Sheet-metal shops that run thick turret punch presses regrind their punches many times. They need a reusable upper tool for the 3-1/2 inch (D) station: a punch holder with a spring pack. It carries the punch in the turret's guide sleeve, takes the ram's blow and pulls the punch back out of the sheet. This one is for thin or soft sheet.

The setter must be able to regain the length lost in grinding without taking the tool apart, and to release the punch from above, with common hand tools. The tool runs open. It is oiled by hand from the top each shift, and that oil must reach the sleeve's bore.

We need 500 a year from a precision turning and grinding shop. It will buy no forging or casting tools, and one fitter assembles at a bench with a hand press. Sleeve, stripper plate and punch already exist.

| Item | Target or limit |
|---|---|
| Guide sleeve | 88.9 mm bore, 6.35 mm keyway; 101.1 mm opening in its flange, with two cone-point screws |
| Punch | 25.4 mm plain shank, 20 mm long; 6.35 mm pin 32 mm from the axis; M12 thread, tightened to 68 N m |
| Lifting eye | M14 |
| Ram force | 300 kN at most; usually under 100 kN |
| Hit rate | 300 a minute |
| Stroke after the sheet is clamped | 10 mm; punch starts 1.0 to 1.5 mm behind the stripper face |
| Pull until the punch leaves the sheet | at least 2.2 kN |
| Force on the sheet at full stroke | at most 5.5 kN |
| Length regained | at least 8 mm, set to 0.2 mm or finer |
| Punch angle error in the sleeve | at most 0.1 mm at the 88.9 mm diameter |
| Height without punch, longest setting | at most 175 mm |
| Diameter | at most 140 mm |
| Mass without punch | at most 8.5 kg |

---

**What the blow and the return ask for**

1. **Keep two load paths apart.** Up to 300 kN goes down through the tool to the punch. Only a few kilonewtons come back through the springs. The ram therefore strikes a solid driver, which passes the blow to the holder. The springs sit round the driver, outside that path.

2. **Size the springs from both ends of the stroke.** The pull is lowest when the punch starts only 1.0 mm behind the stripper face. It must be 2.2 kN there, and no more than 5.5 kN at 10 mm. To spare the springs I keep their deflection within 30% of free length.

**The spring pack**

3. **Eight catalogue coil springs.** Standard disc springs large enough to pass the driver are so stiff that a 10 mm stroke within 5.5 kN needs too tall a stack. I take ISO 10243 medium-duty springs, 20 × 64 mm, at 32.3 N/mm, which makes 258.4 N/mm for eight. They are fitted at 54.8 mm.
   - At rest: 9.2 × 258.4 = 2.38 kN.
   - Punch leaving the sheet: 10.2 × 258.4 = 2.64 kN.
   - Full stroke: 19.2 × 258.4 = 4.96 kN, at 30% deflection.

   Six of these springs would need 20.4 mm of deflection to meet both the pull and the stroke, which is 32%. Springs for 25 mm holes, with the same walls round them, would widen the ring to about 131 mm, and springs 76 mm long would add 12 mm of height. No target needs either.

4. **Shallow pockets with pins.** The spring ring holds each spring in a pocket 18.3 mm deep, and a 3/8 inch dowel guides it from inside. Pockets 24 mm deeper would guide the springs without pins, but add about 5,080 mm² × 24 mm of steel, or 0.96 kg. Even without the pins, that takes the tool to about 8.5 kg, right at its limit.

5. **A support ring that stops with the sleeve.** It slides on the driver's barrel and rests on the driver's flange between hits. Its 101 mm spigot and vee groove take the sleeve's flange and screws. Barrel play is 0.15 mm a side, because the sleeve guides the tool.

6. **A fixed preload.** The retaining nut clamps the spring ring's lip on a shoulder of the barrel, so the fitter has no preload to adjust. The nut stays 0.5 mm below the strike face, clear of the ram.

**Regaining ground-off length**

7. **A thread between driver and holder.** Shims at the punch would mean removing it, and would set the length in steps. A 2 inch thread with 10 turns an inch moves the driver 2.54 mm a turn. The neck has a 10.5 mm relief below its full thread: 1 mm for the starting gap and 9.5 mm for sharpening. About 15 turns stay engaged over that whole range.

8. **A clamp that works at any angle.** A pin in holes would need 13 places a turn to reach 0.2 mm. A jam nut would lie inside the sleeve, out of reach. Instead, a lock plug runs inside the neck on a thread of the same pitch, and four 1/4-28 screws join it to the driver. Slackened by half a turn, they still carry the plug round with the driver. Tightened, they pull the neck up against the same flanks that take the blow, so the thread has no end play.
   - At 12 N m each screw gives about 12 / (0.19 × 0.00635) = 9.9 kN.
   - Four give 40 kN, and thread friction alone holds about 0.15 × 40 kN × 24.6 mm = 148 N m.

**Carrying 300 kN**

9. **Hardened 42CrMo4 for holder and driver.**
   - The neck's relief is 47 mm outside and 25.8 mm inside: 300 kN / 1,212 mm² = 248 MPa.
   - The driver's wall carries the whole blow at the cup's relief, 69.7 over 51.5 mm: 300 kN / 1,732 mm² = 173 MPa.
   - The thread flanks carry about 300 kN / 3,200 mm² = 94 MPa.

   These are mean stresses, against about 650 MPa yield in heat-treated bar of this size. Thick bar hardens less in its core, so I leave a wide margin and put radii in the outside reliefs.

**Placing and releasing the punch**

10. **One slot for pin and key.** The punch's pin and the guide key share a ground slot across the holder's face, so no error arises between two separate cuts. The key's nose starts 9.3 mm above the face, so the holder is already in the bore when the key meets the keyway.

11. **A draw bolt reached through the centre.** An M12 × 60 bolt sits on a hardened washer in the neck. A 10 mm hexagon bit, 11.55 mm across corners, passes the M14 eye thread, whose core is about 11.8 mm. The slack bolt can draw back 20 mm, clear of the socket. At 68 N m it pulls about 68 / (0.19 × 0.012) = 30 kN.

12. **Oil by the same route.** It runs through the plug, through a notch under the washer and along the bolt. A 5 mm cross hole takes it to the holder's upper groove.

**Making 500 a year**

- **Punch holder and driver:** turned from bar, milled or drilled, hardened and ground. Threads need run-outs, and ground faces need stock.
- **Support ring:** turned from heavy tube, hardened, bore ground, phosphated. Inside corners get radii.
- **Spring ring:** turned from C45 tube. Pockets and pin seats are cut in one set-up, so that their depths agree.
- **Retaining nut:** 42CrMo4, threaded square to its seat in one set-up, then cross-drilled.
- **Lock plug:** turned from 42CrMo4 bar at 30 HRC, drilled, tapped and blackened.
- **Guide key:** milled from O1 tool steel, hardened, flanks ground.
- **Bought:** springs, dowels, draw bolt, washer, clamp screws, key screws and brass-tipped set screws.

**Assembly**

1. Press the dowels into the spring ring and put the springs over them.
2. Slide the support ring, then the spring ring with its springs, onto the driver.
3. Press the spring ring down 9.2 mm to its shoulder. Fit the nut, gripping its round rim, and lock it with two set screws and thread locker.
4. Screw the guide key into the holder, with thread locker.
5. Drop in washer and draw bolt. Screw in the plug until its head stands 3 mm above the neck.
6. Screw the pack on to a gap of about 1 mm, with the holes in line. Fit the clamp screws, set the length and tighten crosswise.

**Check against the brief**

| Target | Verdict |
|---|---|
| Sleeve, punch and eye interfaces | Met: 88.87 mm body, 25.42 mm socket, 6.37 mm slot, 101 mm spigot, M14 |
| 68 N m on the bolt | Met: 30 kN, against 49 kN proof load in class 8.8; on about 150 mm² of seat it is some 200 MPa |
| 300 kN | Mean stress at most 248 MPa, against 650 MPa; peak stress and fatigue at the sharp corners in well and cup to be worked out, then single hits tested |
| 300 hits a minute | Not shown: spring life and clamp screw fatigue to be worked out, then tested |
| 10 mm stroke | Met, at 30% spring deflection |
| Pull of 2.2 kN | Met: 2.64 kN at the least recess, 2.37 kN with springs 10% soft |
| Sheet force of 5.5 kN | 4.96 kN at the nominal rate, but 5.46 kN at the standard's +10%, before length errors: each spring set's load at 44.8 mm must be checked |
| Length of 8 mm, in 0.2 mm | Met: 9.5 mm, stepless |
| Angle error of 0.1 mm | Met: about 0.06 mm either way with all plays added |
| Height of 175 mm | Met: 148 mm, 157.5 mm at the longest setting |
| Diameter of 140 mm | Met: 125.5 mm |
| Mass of 8.5 kg | Met: 7.7 kg |
| Common hand tools | Met: 3/16 inch key, long 10 mm hexagon bit |
| Oil to the sleeve's bore | Route provided; flow to be tested |
| 500 a year, one fitter | No forging or casting tools needed; hours per tool to be worked out |

**Trade-offs and open points**

- This is a light pack. A 50 mm round in 1 mm mild steel needs about 2.75 kN to strip, which it reaches only with full-rate springs and the punch set 1.5 mm back.
- Hits near 300 kN take much of the clamping force off the clamp screws. Running at that force all day would tire them. The buyer must say how many hits come near it, and the screws' load range be worked out for them.
- Nothing stops the setter at 9.5 mm. Beyond it, thread engagement shrinks. A stop or a visible limit mark is still to be added.
- The sleeve's two screws must be eased before the length is set, or the support ring drags.
- In a crash the dowels land after 23.2 mm, with the springs at half their free length. They do not stop the ram, and springs and spring ring must then be replaced. I have yet to ask the buyer what limits the ram's travel.

design.py (build123d, millimetres) builds the pieces and their assembly, and ends with product, the parts list, where each made piece names the folder of its shop programs. Its other words: bodies: what moves as one, the first standing still; joins: how the copies of a body hold; joints: a tree, each at 0 in the pose drawn; after: joints that move first; holds_by: the pair that keeps a setting, or hand, or load; stops: copies that meet at the end of a range; couples: gears, screws, belts and cables; springs: their two ends; order: each copy with the way it comes from, and how far; show: about six seconds of the product at work; comes_out: pulls right out; hosted: borne by the machine named in part_of; part_of: the larger machine; yearly: how many are made in a year; spec: the ratings, loads, sizes and flows of such a product.

FILE: design.py
"""Thick turret punch holder with coil spring pack, 3-1/2 inch (D) station."""
import math

from build123d import *


INCH = 25.4
EDGE = 0.5  # broken edges
LEAD = 1  # lead-in of bores
DRILL_POINT = 118
ROOT, RAMP = 0.6, 30  # root radius and entry angle of undercuts

# Punch holder
HOLDER_D, HOLDER_H = 3.5 * INCH - 0.03, 55.5  # slides in the 3-1/2 inch guide sleeve of a thick turret D station
OIL_GROOVE_W = 1
OIL_GROOVE_Z = (12.7, HOLDER_H - 12.7)
OIL_HOLE_D, OIL_HOLE_ANGLE = 5, 135  # leads oil from the bolt's hole to the upper groove
OIL_NOTCH_D, OIL_NOTCH_DEPTH, OIL_NOTCH_CIRCLE = 6, 3, 18  # lets it pass under the bolt's washer
LOCATING = 0.02  # play of the ground faces that place the punch
STEP_W, STEP_H = 12.7, 4.8  # wide tier of the face slot
SLOT_W, SLOT_H = INCH / 4 + LOCATING, 14.3  # narrow tier: takes the 1/4 inch pin near the punch's rim, and the guide key
SOCKET_D, SOCKET_H = INCH + LOCATING, 22  # for the punch's plain 1 inch shank
SOCKET_RELIEF_D, SOCKET_RELIEF_W = 26.4, 2.5  # run-out for the wheel
NECK_D, NECK_PITCH, NECK_L = 50.8, 2.54, 50.5  # adjusting thread 2-10 UNS
GAP = 1  # between holder and driver, as set for a new punch
SHARPENING = 9.5  # is used up when the neck's first full thread comes out under the driver
NECK_RELIEF_D, NECK_RELIEF_W, NECK_ROOT, NECK_CHAMFER = 47, GAP + SHARPENING, 1.2, 2
NECK_TOP = HOLDER_H + NECK_L
WELL_D = 25.8  # takes the bolt's head, and is the core of the lock plug's thread
WELL_RELIEF_D, WELL_RELIEF_W, WELL_THREAD_Z = 29.2, 5, 81

# Draw bolt ISO 4762 M12 x 60 on a washer ISO 7092; it draws back clear of the socket, until it meets the lock plug
BOLT_D, BOLT_L, BOLT_HEAD, BOLT_KEY = 12, 60, (18, 12), 10
BOLT_HOLE_D, BOLT_SEAT_Z = 13.5, 60
WASHER_BORE, WASHER_D, WASHER_T = 13, 20, 2

# Guide key, a tap fit in the slot, held by screws ISO 4762 M3 x 14 with thread locker
KEY_W, KEY_H, KEY_L = SLOT_W - 0.01, SLOT_H - STEP_H, 19
KEY_HOLES = (5, 14)  # from the holder's rim
NOSE_W, NOSE_H, NOSE_PROUD = INCH / 4 - LOCATING, 9, 3  # runs in the sleeve's 1/4 inch keyway
NOSE_RISE, NOSE_LEAD = 4, 2.5  # stands above the slot, so that the holder is well in the sleeve before the point steers it
KEY_CLEAR, KEY_ROOT = 0.8, 0.75  # bar and nose stay clear of the rim, which leaves room for their root radius
KEY_SCREW_D, KEY_SCREW_L, KEY_SCREW_HEAD, KEY_SCREW_KEY = 3, 14, (5.5, 3), 2.5
KEY_HOLE_D, KEY_CORE_D, KEY_TAP_DEPTH, KEY_DRILL_DEPTH = 3.4, 2.5, 7.4, 8.3
KEY_SCREW_Y = [HOLDER_D / 2 - s for s in KEY_HOLES]

# Driver
DRIVER_Z, DRIVER_H = HOLDER_H + GAP, 91.5
FLANGE_D, FLANGE_H = 87.5, 6.5  # stops the support ring
RING_BORE = 70  # of both rings
BARREL_D, BARREL_TOP = RING_BORE - 0.3, 75.5  # the sleeve guides, so the barrel runs free
UNDERCUT_D, UNDERCUT_W = 68.4, 3  # run-out for the wheel
TOP_D, TOP_PITCH, TOP_CHAMFER = (2 + 5 / 8) * INCH, INCH / 16, 1.1  # thread 2-5/8-16 UN
TOP_RELIEF_D, TOP_RELIEF_W = 64.2, 5
CUP_DEPTH, CUP_RELIEF_D, CUP_RELIEF_W = 66, 51.5, 5
EYE_D, EYE_PITCH, EYE_L, EYE_SINK_D = 14, 2, 12, 15.6  # M14 for a lifting eye; passes oil and the bolt's key
EYE_CLEAR_D = 16
LOCK_HOLE_D, LOCK_CIRCLE, LOCK_ANGLE, LOCK_OFFSET = 10.3, 36.5, -75, 67.5  # counterbores of the clamp screws, in two pairs
LOCK_HOLE_DEPTH, LOCK_CLEAR_D = 14, 6.9
LOCK_HOLE_ANGLES = [LOCK_ANGLE + side - pair for side in (0, 180) for pair in (0, LOCK_OFFSET)]

# Lock plug: it turns with the driver, on a thread of the same pitch inside the neck. The clamp screws draw it up,
# and with it the neck, against the flanks of the adjusting thread that take the blow
PLUG_D, PLUG_L = (1 + 1 / 8) * INCH, 25  # thread 1-1/8-10 UNS
PLUG_RELIEF_D, PLUG_RELIEF_W, PLUG_CHAMFER = 25, 8, 1.7
PLUG_HEAD_D, PLUG_HEAD_H = 47.4, 11  # passes the crests of the driver's thread
PLUG_BORE, PLUG_RECESS_D, PLUG_RECESS_H = 14, 20, 10  # for the draw bolt's key, and for its head
PLUG_GAP = 2.5  # under the driver's roof, give or take half a pitch as the two threads fall
PLUG_Z = DRIVER_Z + CUP_DEPTH - PLUG_GAP - PLUG_HEAD_H

# Clamp screws ASME B18.3 1/4-28 x 1 inch: 12 N m gives 10 kN each, and half a turn back frees the length
CLAMP_D, CLAMP_PITCH, CLAMP_L = INCH / 4, INCH / 28, INCH
CLAMP_HEAD, CLAMP_KEY, CLAMP_FREE = (3 / 8 * INCH, INCH / 4), 3 / 16 * INCH, 180
CLAMP_Z = DRIVER_Z + DRIVER_H - LOCK_HOLE_DEPTH

# Support ring; its spigot and vee take the guide sleeve's flange and its two cone-point screws, which are eased to set the length
SUPPORT_D, SUPPORT_H, SUPPORT_RIM = 125.5, 15, 7.5
SHOULDER_D, SPIGOT_D, SPIGOT_H = 116, 101, 6.3
VEE_Z, VEE_DEPTH, VEE_ROOT, SUPPORT_FILLET = 3, 2.4, 1, 0.8
RECESS_D, RECESS_H = 89.5, 4.5  # takes the driver's flange
SUPPORT_Z = DRIVER_Z + FLANGE_H - RECESS_H
SPRING_Z = SUPPORT_Z + SUPPORT_H

# Retaining nut: clamps the spring ring on the barrel's shoulder; locked by brass-tipped set screws M6 x 8
NUT_D, NUT_H, NUT_FLAT_D, NUT_SLOPE = 88.9, 10, 72, 15
NUT_RIM = NUT_H - (NUT_D - NUT_FLAT_D) / 2 * math.tan(math.radians(NUT_SLOPE))
NUT_SUNK = 0.5  # under the strike face, clear of the ram
NUT_Z = DRIVER_Z + DRIVER_H - NUT_SUNK - NUT_H
SET_D, SET_KEY, SET_Z = 6, 3, 4.2
SET_L, SET_KEY_DEPTH, SET_TIP_D, SET_TIP_OUT = 8, 3.5, 2.9, 1.4
SET_ANGLES = (-138, 42)

# Spring ring
RING_D, RING_H, RING_CHAMFER = 120.7, 27.5, 0.8
RING_Z = NUT_Z - RING_H
LIP_BORE, LIP_Z = 66.9, DRIVER_Z + BARREL_TOP - RING_Z  # the lip lies on the barrel's shoulder and fixes the preload
SPRING_N, SPRING_CIRCLE, SPRING_ANGLE = 8, 97, 4.5
POCKET_D, POCKET_DEPTH = 20, 18.3  # for a die spring ISO 10243
VENT_D = 4.8  # lets the air out, and a drift in to drive the pin out
PIN_D, PIN_L, PIN_LEAD = 3 / 8 * INCH, 1.5 * INCH, 1.2  # dowel ASME B18.8.2
PIN_HOLE_D, PIN_DEPTH = PIN_D - 0.03, 6.5  # pressed home on a flat floor
PIN_PILOT_D, PIN_REAMED = 9.3, PIN_DEPTH - 0.6  # the pin's tapered tip clears what the reamer leaves

# Die springs ISO 10243 20 x 64, medium duty (blue), of flat wire with closed and ground ends; worked to 30% of their length
SPRING_OD, SPRING_ID, SPRING_WIRE, SPRING_COILS = 19, 10.4, 2.4, 10.5
SPRING_FREE, SPRING_RATE = 64, 32.3  # mm and N/mm
SPRING_FITTED = RING_Z + POCKET_DEPTH - SPRING_Z
STROKE = 10  # at work: punch recess, sheet and die penetration, as set on the press

UP = (Align.CENTER, Align.CENTER, Align.MIN)


def turned(*corners):
    """Revolves a section, given as (diameter, z) corners, about z."""
    with BuildPart() as ring:
        with BuildSketch(Plane.XZ):
            Polygon(*[(d / 2, z) for d, z in corners], align=None)
        revolve(axis=Axis.Z)
    return ring.part


def band(inner, outer, z, height):
    """A ring of rectangular section; also the cut of a groove."""
    return turned((inner, z), (outer, z), (outer, z + height), (inner, z + height))


def undercut(d, root_d, z, width, root=ROOT):
    """A ramped relief in the diameter d, above its shoulder at z."""
    ramp = (d - root_d) / 2 / math.tan(math.radians(RAMP))
    with BuildPart() as relief:
        add(turned((d, z), (root_d, z), (root_d, z + width - ramp), (d, z + width)))
        fillet(rims(relief, (root_d, z)), root)
    return relief.part


def drilled(d, depth):
    """A drilled hole with its point, from z = 0."""
    point = d / 2 / math.tan(math.radians(DRILL_POINT / 2))
    return turned((0, 0), (d, 0), (d, depth), (0, depth + point))


def rims(part, *places):
    """The round edges about z at the given (diameter, z)."""
    return [e for e in part.edges().filter_by(GeomType.CIRCLE)
            if any(abs(2 * e.radius - d) < 0.01 and (e.arc_center - Vector(0, 0, z)).length < 0.01 for d, z in places)]


def polar(circle, angle):
    return circle / 2 * math.cos(math.radians(angle)), circle / 2 * math.sin(math.radians(angle))


def radial(angle, d, z):
    """A place on the diameter d, with its z pointing outward."""
    return Rot(0, 0, angle) * Pos(d / 2, 0, z) * Rot(0, 90, 0)


OIL_NOTCH_AT = polar(OIL_NOTCH_CIRCLE, OIL_HOLE_ANGLE)
LOCK_PLACES = [polar(LOCK_CIRCLE, angle) for angle in LOCK_HOLE_ANGLES]
SPRING_PLACES = [polar(SPRING_CIRCLE, SPRING_ANGLE + k * 360 / SPRING_N) for k in range(SPRING_N)]


def make_punch_holder():
    with BuildPart() as holder:
        Cylinder(HOLDER_D / 2, HOLDER_H, align=UP)
        Cylinder(NECK_D / 2, NECK_TOP, align=UP)
        add(undercut(NECK_D, NECK_RELIEF_D, HOLDER_H, NECK_RELIEF_W, NECK_ROOT), mode=Mode.SUBTRACT)
        chamfer(rims(holder, (NECK_D, NECK_TOP)), NECK_CHAMFER)
        with Locations(*[(0, 0, z) for z in OIL_GROOVE_Z]):
            Torus(HOLDER_D / 2, OIL_GROOVE_W / 2, mode=Mode.SUBTRACT)
        with Locations((0, 0, NECK_TOP)):
            CounterBoreHole(BOLT_HOLE_D / 2, WELL_D / 2, NECK_TOP - BOLT_SEAT_Z)
            CounterSinkHole(PLUG_D / 2, PLUG_D / 2 + EDGE / 2, NECK_TOP - WELL_THREAD_Z, counter_sink_angle=90)
        add(band(0, WELL_RELIEF_D, WELL_THREAD_Z - WELL_RELIEF_W, WELL_RELIEF_W), mode=Mode.SUBTRACT)
        with Locations((*OIL_NOTCH_AT, BOLT_SEAT_Z)):
            Hole(OIL_NOTCH_D / 2, OIL_NOTCH_DEPTH)
        with Locations(radial(OIL_HOLE_ANGLE, 0, OIL_GROOVE_Z[1])):
            Cylinder(OIL_HOLE_D / 2, HOLDER_D, align=UP, mode=Mode.SUBTRACT)
        Cylinder(SOCKET_D / 2, SOCKET_H, align=UP, mode=Mode.SUBTRACT)
        add(band(0, SOCKET_RELIEF_D, SOCKET_H - SOCKET_RELIEF_W, SOCKET_RELIEF_W), mode=Mode.SUBTRACT)
        chamfer(rims(holder, (HOLDER_D, 0), (HOLDER_D, HOLDER_H), (SOCKET_D, 0)), EDGE)
        with BuildSketch(Plane.XZ):  # one slot keeps the punch's pin and the guide key in line
            Polygon((0, 0), (STEP_W / 2 + EDGE, 0), (STEP_W / 2, EDGE), (STEP_W / 2, STEP_H), (SLOT_W / 2, STEP_H),
                    (SLOT_W / 2, SLOT_H), (0, SLOT_H), align=None)
            mirror(about=Plane.YZ)
        extrude(amount=HOLDER_D, both=True, mode=Mode.SUBTRACT)
        with Locations(*[(0, y, SLOT_H) for y in KEY_SCREW_Y]):
            add(drilled(KEY_CORE_D, KEY_DRILL_DEPTH), mode=Mode.SUBTRACT)
            Cylinder(KEY_SCREW_D / 2, KEY_TAP_DEPTH, align=UP, mode=Mode.SUBTRACT)
    return holder.part


def make_driver():
    with BuildPart() as driver:
        Cylinder(FLANGE_D / 2, FLANGE_H, align=UP)
        Cylinder(BARREL_D / 2, BARREL_TOP, align=UP)
        Cylinder(TOP_D / 2, DRIVER_H, align=UP)
        chamfer(rims(driver, (FLANGE_D, 0), (FLANGE_D, FLANGE_H)), EDGE)
        chamfer(rims(driver, (BARREL_D, BARREL_TOP)), EDGE / 2)
        chamfer(rims(driver, (TOP_D, DRIVER_H)), TOP_CHAMFER)
        add(undercut(BARREL_D, UNDERCUT_D, FLANGE_H, UNDERCUT_W), mode=Mode.SUBTRACT)
        add(undercut(TOP_D, TOP_RELIEF_D, BARREL_TOP, TOP_RELIEF_W), mode=Mode.SUBTRACT)
        Cylinder(NECK_D / 2, CUP_DEPTH, align=UP, mode=Mode.SUBTRACT)
        add(band(0, CUP_RELIEF_D, CUP_DEPTH - CUP_RELIEF_W, CUP_RELIEF_W), mode=Mode.SUBTRACT)
        chamfer(rims(driver, (NECK_D, 0)), EDGE)
        add(drilled(EYE_CLEAR_D, DRIVER_H - EYE_L), mode=Mode.SUBTRACT)
        with Locations((0, 0, DRIVER_H)):
            CounterSinkHole(EYE_D / 2, EYE_SINK_D / 2, counter_sink_angle=90)
            with Locations(*LOCK_PLACES):
                CounterSinkHole(LOCK_HOLE_D / 2, LOCK_HOLE_D / 2 + EDGE / 2, LOCK_HOLE_DEPTH, counter_sink_angle=90)
                Hole(LOCK_CLEAR_D / 2)
    return driver.part


def make_support_ring():
    rim_z = SUPPORT_H - SUPPORT_RIM
    vee_d = SPIGOT_D - 2 * VEE_DEPTH
    with BuildPart() as ring:
        add(band(RING_BORE, SUPPORT_D, rim_z, SUPPORT_RIM))
        add(band(RING_BORE, SHOULDER_D, SPIGOT_H, rim_z - SPIGOT_H))
        add(band(RING_BORE, SPIGOT_D, 0, SPIGOT_H))
        add(turned((vee_d, VEE_Z), (SPIGOT_D, VEE_Z - VEE_DEPTH), (SPIGOT_D, VEE_Z + VEE_DEPTH)), mode=Mode.SUBTRACT)
        fillet(rims(ring, (vee_d, VEE_Z)), VEE_ROOT)
        Cylinder(RECESS_D / 2, RECESS_H, align=UP, mode=Mode.SUBTRACT)
        fillet(rims(ring, (RECESS_D, RECESS_H), (SPIGOT_D, SPIGOT_H), (SHOULDER_D, rim_z)), SUPPORT_FILLET)
        chamfer(rims(ring, (SUPPORT_D, rim_z), (SUPPORT_D, SUPPORT_H), (RING_BORE, SUPPORT_H), (RECESS_D, 0)), EDGE)
        chamfer(rims(ring, (SPIGOT_D, 0), (SHOULDER_D, SPIGOT_H)), EDGE / 2)
        chamfer(rims(ring, (RING_BORE, RECESS_H)), LEAD)
    return ring.part


def make_spring_ring():
    with BuildPart() as ring:
        add(band(LIP_BORE, RING_D, 0, RING_H))
        Cylinder(RING_BORE / 2, LIP_Z, align=UP, mode=Mode.SUBTRACT)
        chamfer(rims(ring, (RING_D, 0), (RING_D, RING_H), (RING_BORE, 0), (LIP_BORE, RING_H)), RING_CHAMFER)
        with Locations(*[Pos(x, y) * Rot(180, 0, 0) for x, y in SPRING_PLACES]):
            CounterSinkHole(POCKET_D / 2, POCKET_D / 2 + EDGE, POCKET_DEPTH, counter_sink_angle=90)
            with Locations((0, 0, -POCKET_DEPTH)):
                CounterSinkHole(PIN_HOLE_D / 2, PIN_HOLE_D / 2 + EDGE / 2, PIN_REAMED, counter_sink_angle=90)
                Hole(PIN_PILOT_D / 2, PIN_DEPTH)
            Hole(VENT_D / 2)
    return ring.part


def make_retaining_nut():
    with BuildPart() as nut:
        add(turned((TOP_D, 0), (NUT_D, 0), (NUT_D, NUT_RIM), (NUT_FLAT_D, NUT_H), (TOP_D, NUT_H)))
        chamfer(rims(nut, (NUT_D, 0), (TOP_D, 0)), EDGE / 2)
        chamfer(rims(nut, (TOP_D, NUT_H)), EDGE)
        with Locations(*[radial(angle, 0, SET_Z) for angle in SET_ANGLES]):
            Cylinder(SET_D / 2, NUT_D, align=UP, mode=Mode.SUBTRACT)
    return nut.part


def make_lock_plug():
    with BuildPart() as plug:
        add(band(PLUG_BORE, PLUG_HEAD_D, 0, PLUG_HEAD_H))
        add(band(PLUG_BORE, PLUG_D, -PLUG_L, PLUG_L))
        add(undercut(PLUG_D, PLUG_RELIEF_D, 0, PLUG_RELIEF_W, NECK_ROOT), rotation=(180, 0, 0), mode=Mode.SUBTRACT)
        add(band(0, PLUG_RECESS_D, -PLUG_L, PLUG_RECESS_H), mode=Mode.SUBTRACT)
        chamfer(rims(plug, (PLUG_D, -PLUG_L)), PLUG_CHAMFER)
        chamfer(rims(plug, (PLUG_HEAD_D, 0), (PLUG_HEAD_D, PLUG_HEAD_H), (PLUG_RECESS_D, -PLUG_L)), EDGE)
        chamfer(rims(plug, (PLUG_BORE, PLUG_HEAD_H)), LEAD)
        with Locations(*LOCK_PLACES):
            Hole(CLAMP_D / 2)
    return plug.part


def key_end(section, length):
    """The bar or the nose of the key: a section that rises with a root radius from the rest of the stock."""
    with BuildPart() as end:
        with BuildSketch(Plane.XY.offset(-KEY_CLEAR)):
            Circle(KEY_L)
        extrude(amount=-KEY_L)
        with BuildSketch(Plane.XY.offset(-KEY_CLEAR)):
            add(section)
        extrude(amount=length + KEY_CLEAR)
        fillet(end.faces().filter_by(Plane.XY).sort_by(Axis.Z)[1].inner_wires()[0].edges(), KEY_ROOT)
    return end.part


def make_guide_key():
    """z points out of the holder from its rim, and x down from the slot's floor."""
    with BuildSketch() as bar:
        Rectangle(KEY_H, KEY_W, align=(Align.MIN, Align.CENTER))
        chamfer(bar.vertices().group_by(Axis.X)[0], EDGE)  # clears the corners that the wheel leaves in the slot
    with BuildSketch() as nose:
        with Locations((-NOSE_RISE, 0)):
            Rectangle(NOSE_H, NOSE_W, align=(Align.MIN, Align.CENTER))
        chamfer(nose.vertices().group_by(Axis.X)[-1], NOSE_LEAD)
        chamfer(nose.vertices().group_by(Axis.X)[0], EDGE)
    with BuildPart() as key:
        add(key_end(bar.sketch, KEY_L), rotation=(180, 0, 0))
        add(key_end(nose.sketch, NOSE_PROUD), mode=Mode.INTERSECT)
        with Locations(*[radial(0, 0, -s) for s in KEY_HOLES]):
            Hole(KEY_HOLE_D / 2)
    return key.part


def make_die_spring():
    radius = (SPRING_OD + SPRING_ID) / 4
    closed = SPRING_WIRE + 0.05  # pitch of the end coils
    start = -SPRING_WIRE / 4
    active = SPRING_FITTED - 2 * (start + closed)
    with BuildPart() as spring:
        with BuildLine() as coil:
            first = Helix(closed, closed, radius, center=(0, 0, start))
            Helix(active / SPRING_COILS, active, radius, center=(0, 0, start + closed))
            add(first.moved(Location((0, 0, closed + active), 360 * SPRING_COILS)))
        with BuildSketch(Plane.XZ):
            with Locations((radius, start)):
                SlotOverall((SPRING_OD - SPRING_ID) / 2, SPRING_WIRE)
        sweep(path=coil.wire(), is_frenet=True)
        Box(2 * SPRING_OD, 2 * SPRING_OD, SPRING_FITTED, align=UP, mode=Mode.INTERSECT)
    return spring.part


def make_spring_pin():
    tip_d = PIN_D - 2 * PIN_LEAD * math.tan(math.radians(15))
    with BuildPart() as pin:
        add(turned((0, 0), (PIN_D, 0), (PIN_D, PIN_L - PIN_LEAD), (tip_d, PIN_L), (0, PIN_L)))
        fillet(rims(pin, (PIN_D, 0)), 0.08 * PIN_D)
    return pin.part


def cap_screw(d, length, head, across_flats):
    head_d, head_h = head
    with BuildPart() as screw:
        add(turned((0, -length), (d, -length), (d, 0), (head_d, 0), (head_d, head_h), (0, head_h)))
        chamfer(rims(screw, (d, -length), (head_d, head_h)), d / 12)
        with BuildSketch(Plane.XY.offset(head_h)):
            RegularPolygon(across_flats / 2, 6, major_radius=False)
        extrude(amount=-0.55 * head_h, mode=Mode.SUBTRACT)
    return screw.part


def make_draw_bolt():
    return cap_screw(BOLT_D, BOLT_L, BOLT_HEAD, BOLT_KEY)


def make_key_screw():
    return cap_screw(KEY_SCREW_D, KEY_SCREW_L, KEY_SCREW_HEAD, KEY_SCREW_KEY)


def make_clamp_screw():
    return cap_screw(CLAMP_D, CLAMP_L, CLAMP_HEAD, CLAMP_KEY)


def make_bolt_washer():
    return band(WASHER_BORE, WASHER_D, 0, WASHER_T)


def make_lock_screw():
    with BuildPart() as screw:
        add(band(0, SET_D, SET_TIP_OUT, SET_L - SET_TIP_OUT))
        chamfer(screw.edges().filter_by(GeomType.CIRCLE), SET_D / 10)
        Cylinder(SET_TIP_D / 2, 2 * SET_TIP_OUT, align=UP, mode=Mode.SUBTRACT)
        with BuildSketch(Plane.XY.offset(SET_L)):
            RegularPolygon(SET_KEY / 2, 6, major_radius=False)
        extrude(amount=-SET_KEY_DEPTH, mode=Mode.SUBTRACT)
    return screw.part


def make_lock_screw_tip():
    with BuildPart() as tip:
        Cylinder(SET_TIP_D / 2, 2 * SET_TIP_OUT, align=UP)
        chamfer(rims(tip, (SET_TIP_D, 0)), EDGE / 2)
    return tip.part


SET_PLACES = [radial(angle, TOP_D, NUT_Z + SET_Z) for angle in SET_ANGLES]
PIN_Z = RING_Z + POCKET_DEPTH + PIN_DEPTH - PIN_L

if __name__ == "__main__":
    spring, spring_pin, key_screw = make_die_spring(), make_spring_pin(), make_key_screw()
    lock_screw, lock_screw_tip, clamp_screw = make_lock_screw(), make_lock_screw_tip(), make_clamp_screw()
    assembly = Compound(children=[
        Location((0, 0, 0)) * make_punch_holder(),  # Punch holder-1
        radial(90, HOLDER_D, SLOT_H) * make_guide_key(),  # Guide key-1
        *[Location((0, y, STEP_H), (180, 0, 0)) * key_screw for y in KEY_SCREW_Y],  # Key screw
        Location((0, 0, BOLT_SEAT_Z)) * make_bolt_washer(),  # Bolt washer-1
        Location((0, 0, BOLT_SEAT_Z + WASHER_T)) * make_draw_bolt(),  # Draw bolt-1
        Location((0, 0, PLUG_Z)) * make_lock_plug(),  # Lock plug-1
        Location((0, 0, DRIVER_Z)) * make_driver(),  # Driver-1
        Location((0, 0, SUPPORT_Z)) * make_support_ring(),  # Support ring-1
        Location((0, 0, RING_Z)) * make_spring_ring(),  # Spring ring-1
        *[Location((x, y, PIN_Z)) * spring_pin for x, y in SPRING_PLACES],  # Spring pin
        *[Location((x, y, SPRING_Z)) * spring for x, y in SPRING_PLACES],  # Die spring
        Location((0, 0, NUT_Z)) * make_retaining_nut(),  # Retaining nut-1
        *[place * lock_screw for place in SET_PLACES],  # Lock screw
        *[place * lock_screw_tip for place in SET_PLACES],  # Lock screw tip
        *[Location((x, y, CLAMP_Z)) * clamp_screw for x, y in LOCK_PLACES],  # Clamp screw
    ])


def copies(name, count):
    return [f"{name}-{k + 1}" for k in range(count)]


def thread(male, d, pitch, start, end, at=(0, 0)):
    return {"male": male, "d": d, "pitch": pitch, "from": [*at, start], "to": [*at, end]}


SPRINGS, PINS = copies("Die spring", SPRING_N), copies("Spring pin", SPRING_N)
CLAMPS = {f"lock {k + 1}": screw for k, screw in enumerate(copies("Clamp screw", len(LOCK_PLACES)))}
KEY_SCREWS, LOCK_SCREWS = copies("Key screw", len(KEY_HOLES)), copies("Lock screw", len(SET_ANGLES))
SET_SCREW = "set screw with brass tip M6 x 8, socket 3"
ABOVE, BELOW = [0, 0, 1], [0, 0, -1]
RAM_FORCE = 300000  # of the press, which driver, thread and holder bear
STRIP_FORCE = 2750  # 5% of the force that cuts a 50 round in 1 mm mild steel, or an 88.9 round in 1.5 mm soft aluminium
STROKE_END = PIN_Z - SPRING_Z  # only in a crash: the pins land before the coils close
LENGTH_RANGE = [-360 * GAP / NECK_PITCH, 360 * NECK_L / NECK_PITCH]
CLAMP_OUT = 360 * PLUG_HEAD_H / CLAMP_PITCH

product = {
    "name": "Thick turret punch holder with spring pack, 3-1/2 inch",
    "yearly": 500,
    "part_of": "turret punch press, with its guide sleeve and punch",
    "pieces": {
        "Punch holder": {"folder": "punch_holder", "material": "alloy steel 42CrMo4", "finish": "ground steel",
                         "threads": [thread(True, NECK_D, NECK_PITCH, HOLDER_H + NECK_RELIEF_W, NECK_TOP),
                                     thread(False, PLUG_D, NECK_PITCH, WELL_THREAD_Z, NECK_TOP)]},
        "Driver": {"folder": "driver", "material": "alloy steel 42CrMo4", "finish": "ground steel",
                   "threads": [thread(False, NECK_D, NECK_PITCH, 0, CUP_DEPTH - CUP_RELIEF_W),
                               thread(True, TOP_D, TOP_PITCH, BARREL_TOP + TOP_RELIEF_W, DRIVER_H)]},
        "Support ring": {"folder": "support_ring", "material": "alloy steel 42CrMo4", "finish": "#7b7b70 phosphated steel"},
        "Spring ring": {"folder": "spring_ring", "material": "steel C45", "finish": "polished steel"},
        "Retaining nut": {"folder": "retaining_nut", "material": "alloy steel 42CrMo4", "finish": "polished steel",
                          "threads": [thread(False, TOP_D, TOP_PITCH, 0, NUT_H)]},
        "Lock plug": {"folder": "lock_plug", "material": "alloy steel 42CrMo4", "finish": "blackened steel",
                      "threads": [thread(True, PLUG_D, NECK_PITCH, -PLUG_L, -PLUG_RELIEF_W),
                                  *[thread(False, CLAMP_D, CLAMP_PITCH, 0, PLUG_HEAD_H, at) for at in LOCK_PLACES]]},
        "Guide key": {"folder": "guide_key", "material": "tool steel O1", "finish": "ground steel"},
        "Die spring": {"bought": f"die spring ISO 10243 medium duty, hole 20, rod 10, free length {SPRING_FREE} mm, rate {SPRING_RATE} N/mm",
                       "material": "spring steel", "finish": "#1d4487 paint", "grams": 39},
        "Spring pin": {"bought": "hardened dowel pin 3/8 x 1-1/2 inch, ASME B18.8.2", "material": "hardened steel, 60 HRC",
                       "finish": "ground steel", "grams": 21.2},
        # It screws into the punch, which is sold apart; without a punch it hangs loose and captive
        "Draw bolt": {"bought": "ISO4762 M12x60", "finish": "blackened steel", "hosted": True},
        "Bolt washer": {"bought": "hardened washer ISO 7092 M12, 13 x 20 x 2, 300 HV", "material": "steel",
                        "finish": "blackened steel", "grams": 2.8},
        "Key screw": {"bought": "ISO4762 M3x14", "finish": "blackened steel"},
        "Lock screw": {"bought": SET_SCREW, "material": "steel, 45H", "finish": "black steel", "grams": 0.88,
                       "threads": [thread(True, SET_D, 1, SET_TIP_OUT, SET_L)]},
        "Lock screw tip": {"bought": SET_SCREW, "material": "brass", "finish": "brass", "grams": 0.16},
        "Clamp screw": {"bought": "socket cap screw 1/4-28 x 1 inch, ASME B18.3, with nylon locking patch", "material": "alloy steel",
                        "finish": "blackened steel", "grams": 8.5, "threads": [thread(True, CLAMP_D, CLAMP_PITCH, 0, -CLAMP_L)]},
    },
    "bodies": {
        "holder": ["Punch holder-1"],
        "driver": ["Driver-1", "Spring ring-1", "Retaining nut-1", *PINS, *SPRINGS,
                   *LOCK_SCREWS, *copies("Lock screw tip", len(SET_ANGLES))],
        "support": ["Support ring-1"],
        "plug": ["Lock plug-1"],
        **{lock: [screw] for lock, screw in CLAMPS.items()},
    },
    "joins": [*[[pin, "Spring ring-1", "press"] for pin in PINS],
              *[[screw, "Punch holder-1", "glue"] for screw in KEY_SCREWS],  # thread locker
              *[[screw, "Retaining nut-1", "glue"] for screw in LOCK_SCREWS]],  # thread locker
    "joints": [
        # The first 9.5 mm make up for sharpening; the rest takes the pack off
        {"name": "length", "type": "screw", "on": "holder", "moves": "driver", "at": [0, 0, DRIVER_Z], "axis": ABOVE,
         "pitch": NECK_PITCH, "range": LENGTH_RANGE, "comes_out": True,
         "after": dict.fromkeys(CLAMPS, CLAMP_FREE), "holds_by": ["Lock plug-1", "Punch holder-1"]},
        # The clamp screws take the plug round with the driver
        {"name": "plug", "type": "screw", "on": "holder", "moves": "plug", "at": [0, 0, PLUG_Z], "axis": ABOVE,
         "pitch": NECK_PITCH, "range": LENGTH_RANGE, "comes_out": True},
        # In the press the support ring stands still on the sleeve, and the rest goes down
        {"name": "stroke", "type": "slide", "on": "driver", "moves": "support", "at": [0, 0, SPRING_Z], "axis": ABOVE,
         "range": [0, STROKE_END]},
        *[{"name": lock, "type": "screw", "on": "plug", "moves": lock, "at": [x, y, CLAMP_Z], "axis": ABOVE,
           "pitch": CLAMP_PITCH, "range": [0, CLAMP_OUT], "comes_out": True} for lock, (x, y) in zip(CLAMPS, LOCK_PLACES)],
    ],
    "couples": [{"follows": "plug", "drive": "length", "ratio": 1, "between": ["Clamp screw-1", "Driver-1"]}],
    "stops": [
        {"joint": "stroke", "at": 0, "between": ["Support ring-1", "Driver-1"]},
        {"joint": "stroke", "at": STROKE_END, "between": ["Support ring-1", "Spring pin-1"]},
        {"joint": "length", "at": LENGTH_RANGE[0], "between": ["Driver-1", "Punch holder-1"]},
        *[{"joint": lock, "at": 0, "between": [screw, "Driver-1"]} for lock, screw in CLAMPS.items()],
    ],
    "springs": [{"copy": name, "from": ["support", [x, y, SPRING_Z]], "to": ["driver", [x, y, SPRING_Z + SPRING_FITTED]]}
                for name, (x, y) in zip(SPRINGS, SPRING_PLACES)],
    # Threaded pieces are screwed in, the nut while a press holds the springs down
    "order": [
        {"put": ["Punch holder-1"]},
        {"put": ["Guide key-1"], "from": BELOW, "travel": 20},
        {"put": KEY_SCREWS, "from": BELOW, "travel": 30},
        {"put": ["Bolt washer-1"], "from": ABOVE, "travel": 80},
        {"put": ["Draw bolt-1"], "from": ABOVE, "travel": 120},
        {"put": ["Lock plug-1"], "from": ABOVE, "travel": 30},
        {"group": "cage", "steps": [
            {"put": ["Spring ring-1"]},
            {"put": PINS, "from": BELOW, "travel": 30},
            {"put": SPRINGS, "from": BELOW, "travel": 30}]},
        {"group": "pack", "steps": [
            {"put": ["Driver-1"]},
            {"put": ["Support ring-1"], "from": ABOVE, "travel": 95},
            {"put": ["@cage"], "from": ABOVE, "travel": 80},
            {"put": ["Retaining nut-1"], "from": ABOVE, "travel": 15},
            *[{"put": [f"Lock screw-{k + 1}", f"Lock screw tip-{k + 1}"], "from": [*polar(2, angle), 0], "travel": 15}
              for k, angle in enumerate(SET_ANGLES)]]},
        {"put": ["@pack"], "from": ABOVE, "travel": 70},
        {"put": [*CLAMPS.values()], "from": ABOVE, "travel": 45},
    ],
    "show": [
        *[{"move": {"stroke": to}, "seconds": 0.5} for to in (STROKE, 0) * 3],
        {"move": dict.fromkeys(CLAMPS, CLAMP_FREE), "seconds": 0.8},
        {"move": {"length": 360 * SHARPENING / NECK_PITCH}, "seconds": 2},
        {"move": dict.fromkeys(CLAMPS, 0), "seconds": 0.8},
    ],
    "spec": {
        "size": [SUPPORT_D, SUPPORT_D, DRIVER_Z + DRIVER_H],
        "grams": 7700,
        "mates": [["Punch holder-1", "thick turret D guide sleeve"], ["Support ring-1", "thick turret D sleeve flange"],
                  ["Punch holder-1", "punch shank 25.4"], ["Punch holder-1", "punch pin 6.35"], ["Guide key-1", "sleeve keyway 6.35"],
                  ["Draw bolt-1", "M12"], ["Driver-1", "M14"]],
        # The ram is the motor: it loads the springs, which overcome the sheet's grip on the way back
        "work": [{"drive": "stroke", "by": "motor", "rated": RAM_FORCE, "out": "stroke", "travel": STROKE, "newtons": STRIP_FORCE}],
        "loads": [{"on": "Driver-1", "newtons": RAM_FORCE, "way": BELOW, "at": [0, 0, DRIVER_Z + DRIVER_H]}],
        "flows": [{"of": "oil", "in": [0, 0, DRIVER_Z + DRIVER_H - 2], "out": [*polar(HOLDER_D - 4, OIL_HOLE_ANGLE), OIL_GROOVE_Z[1]]}],
    },
}
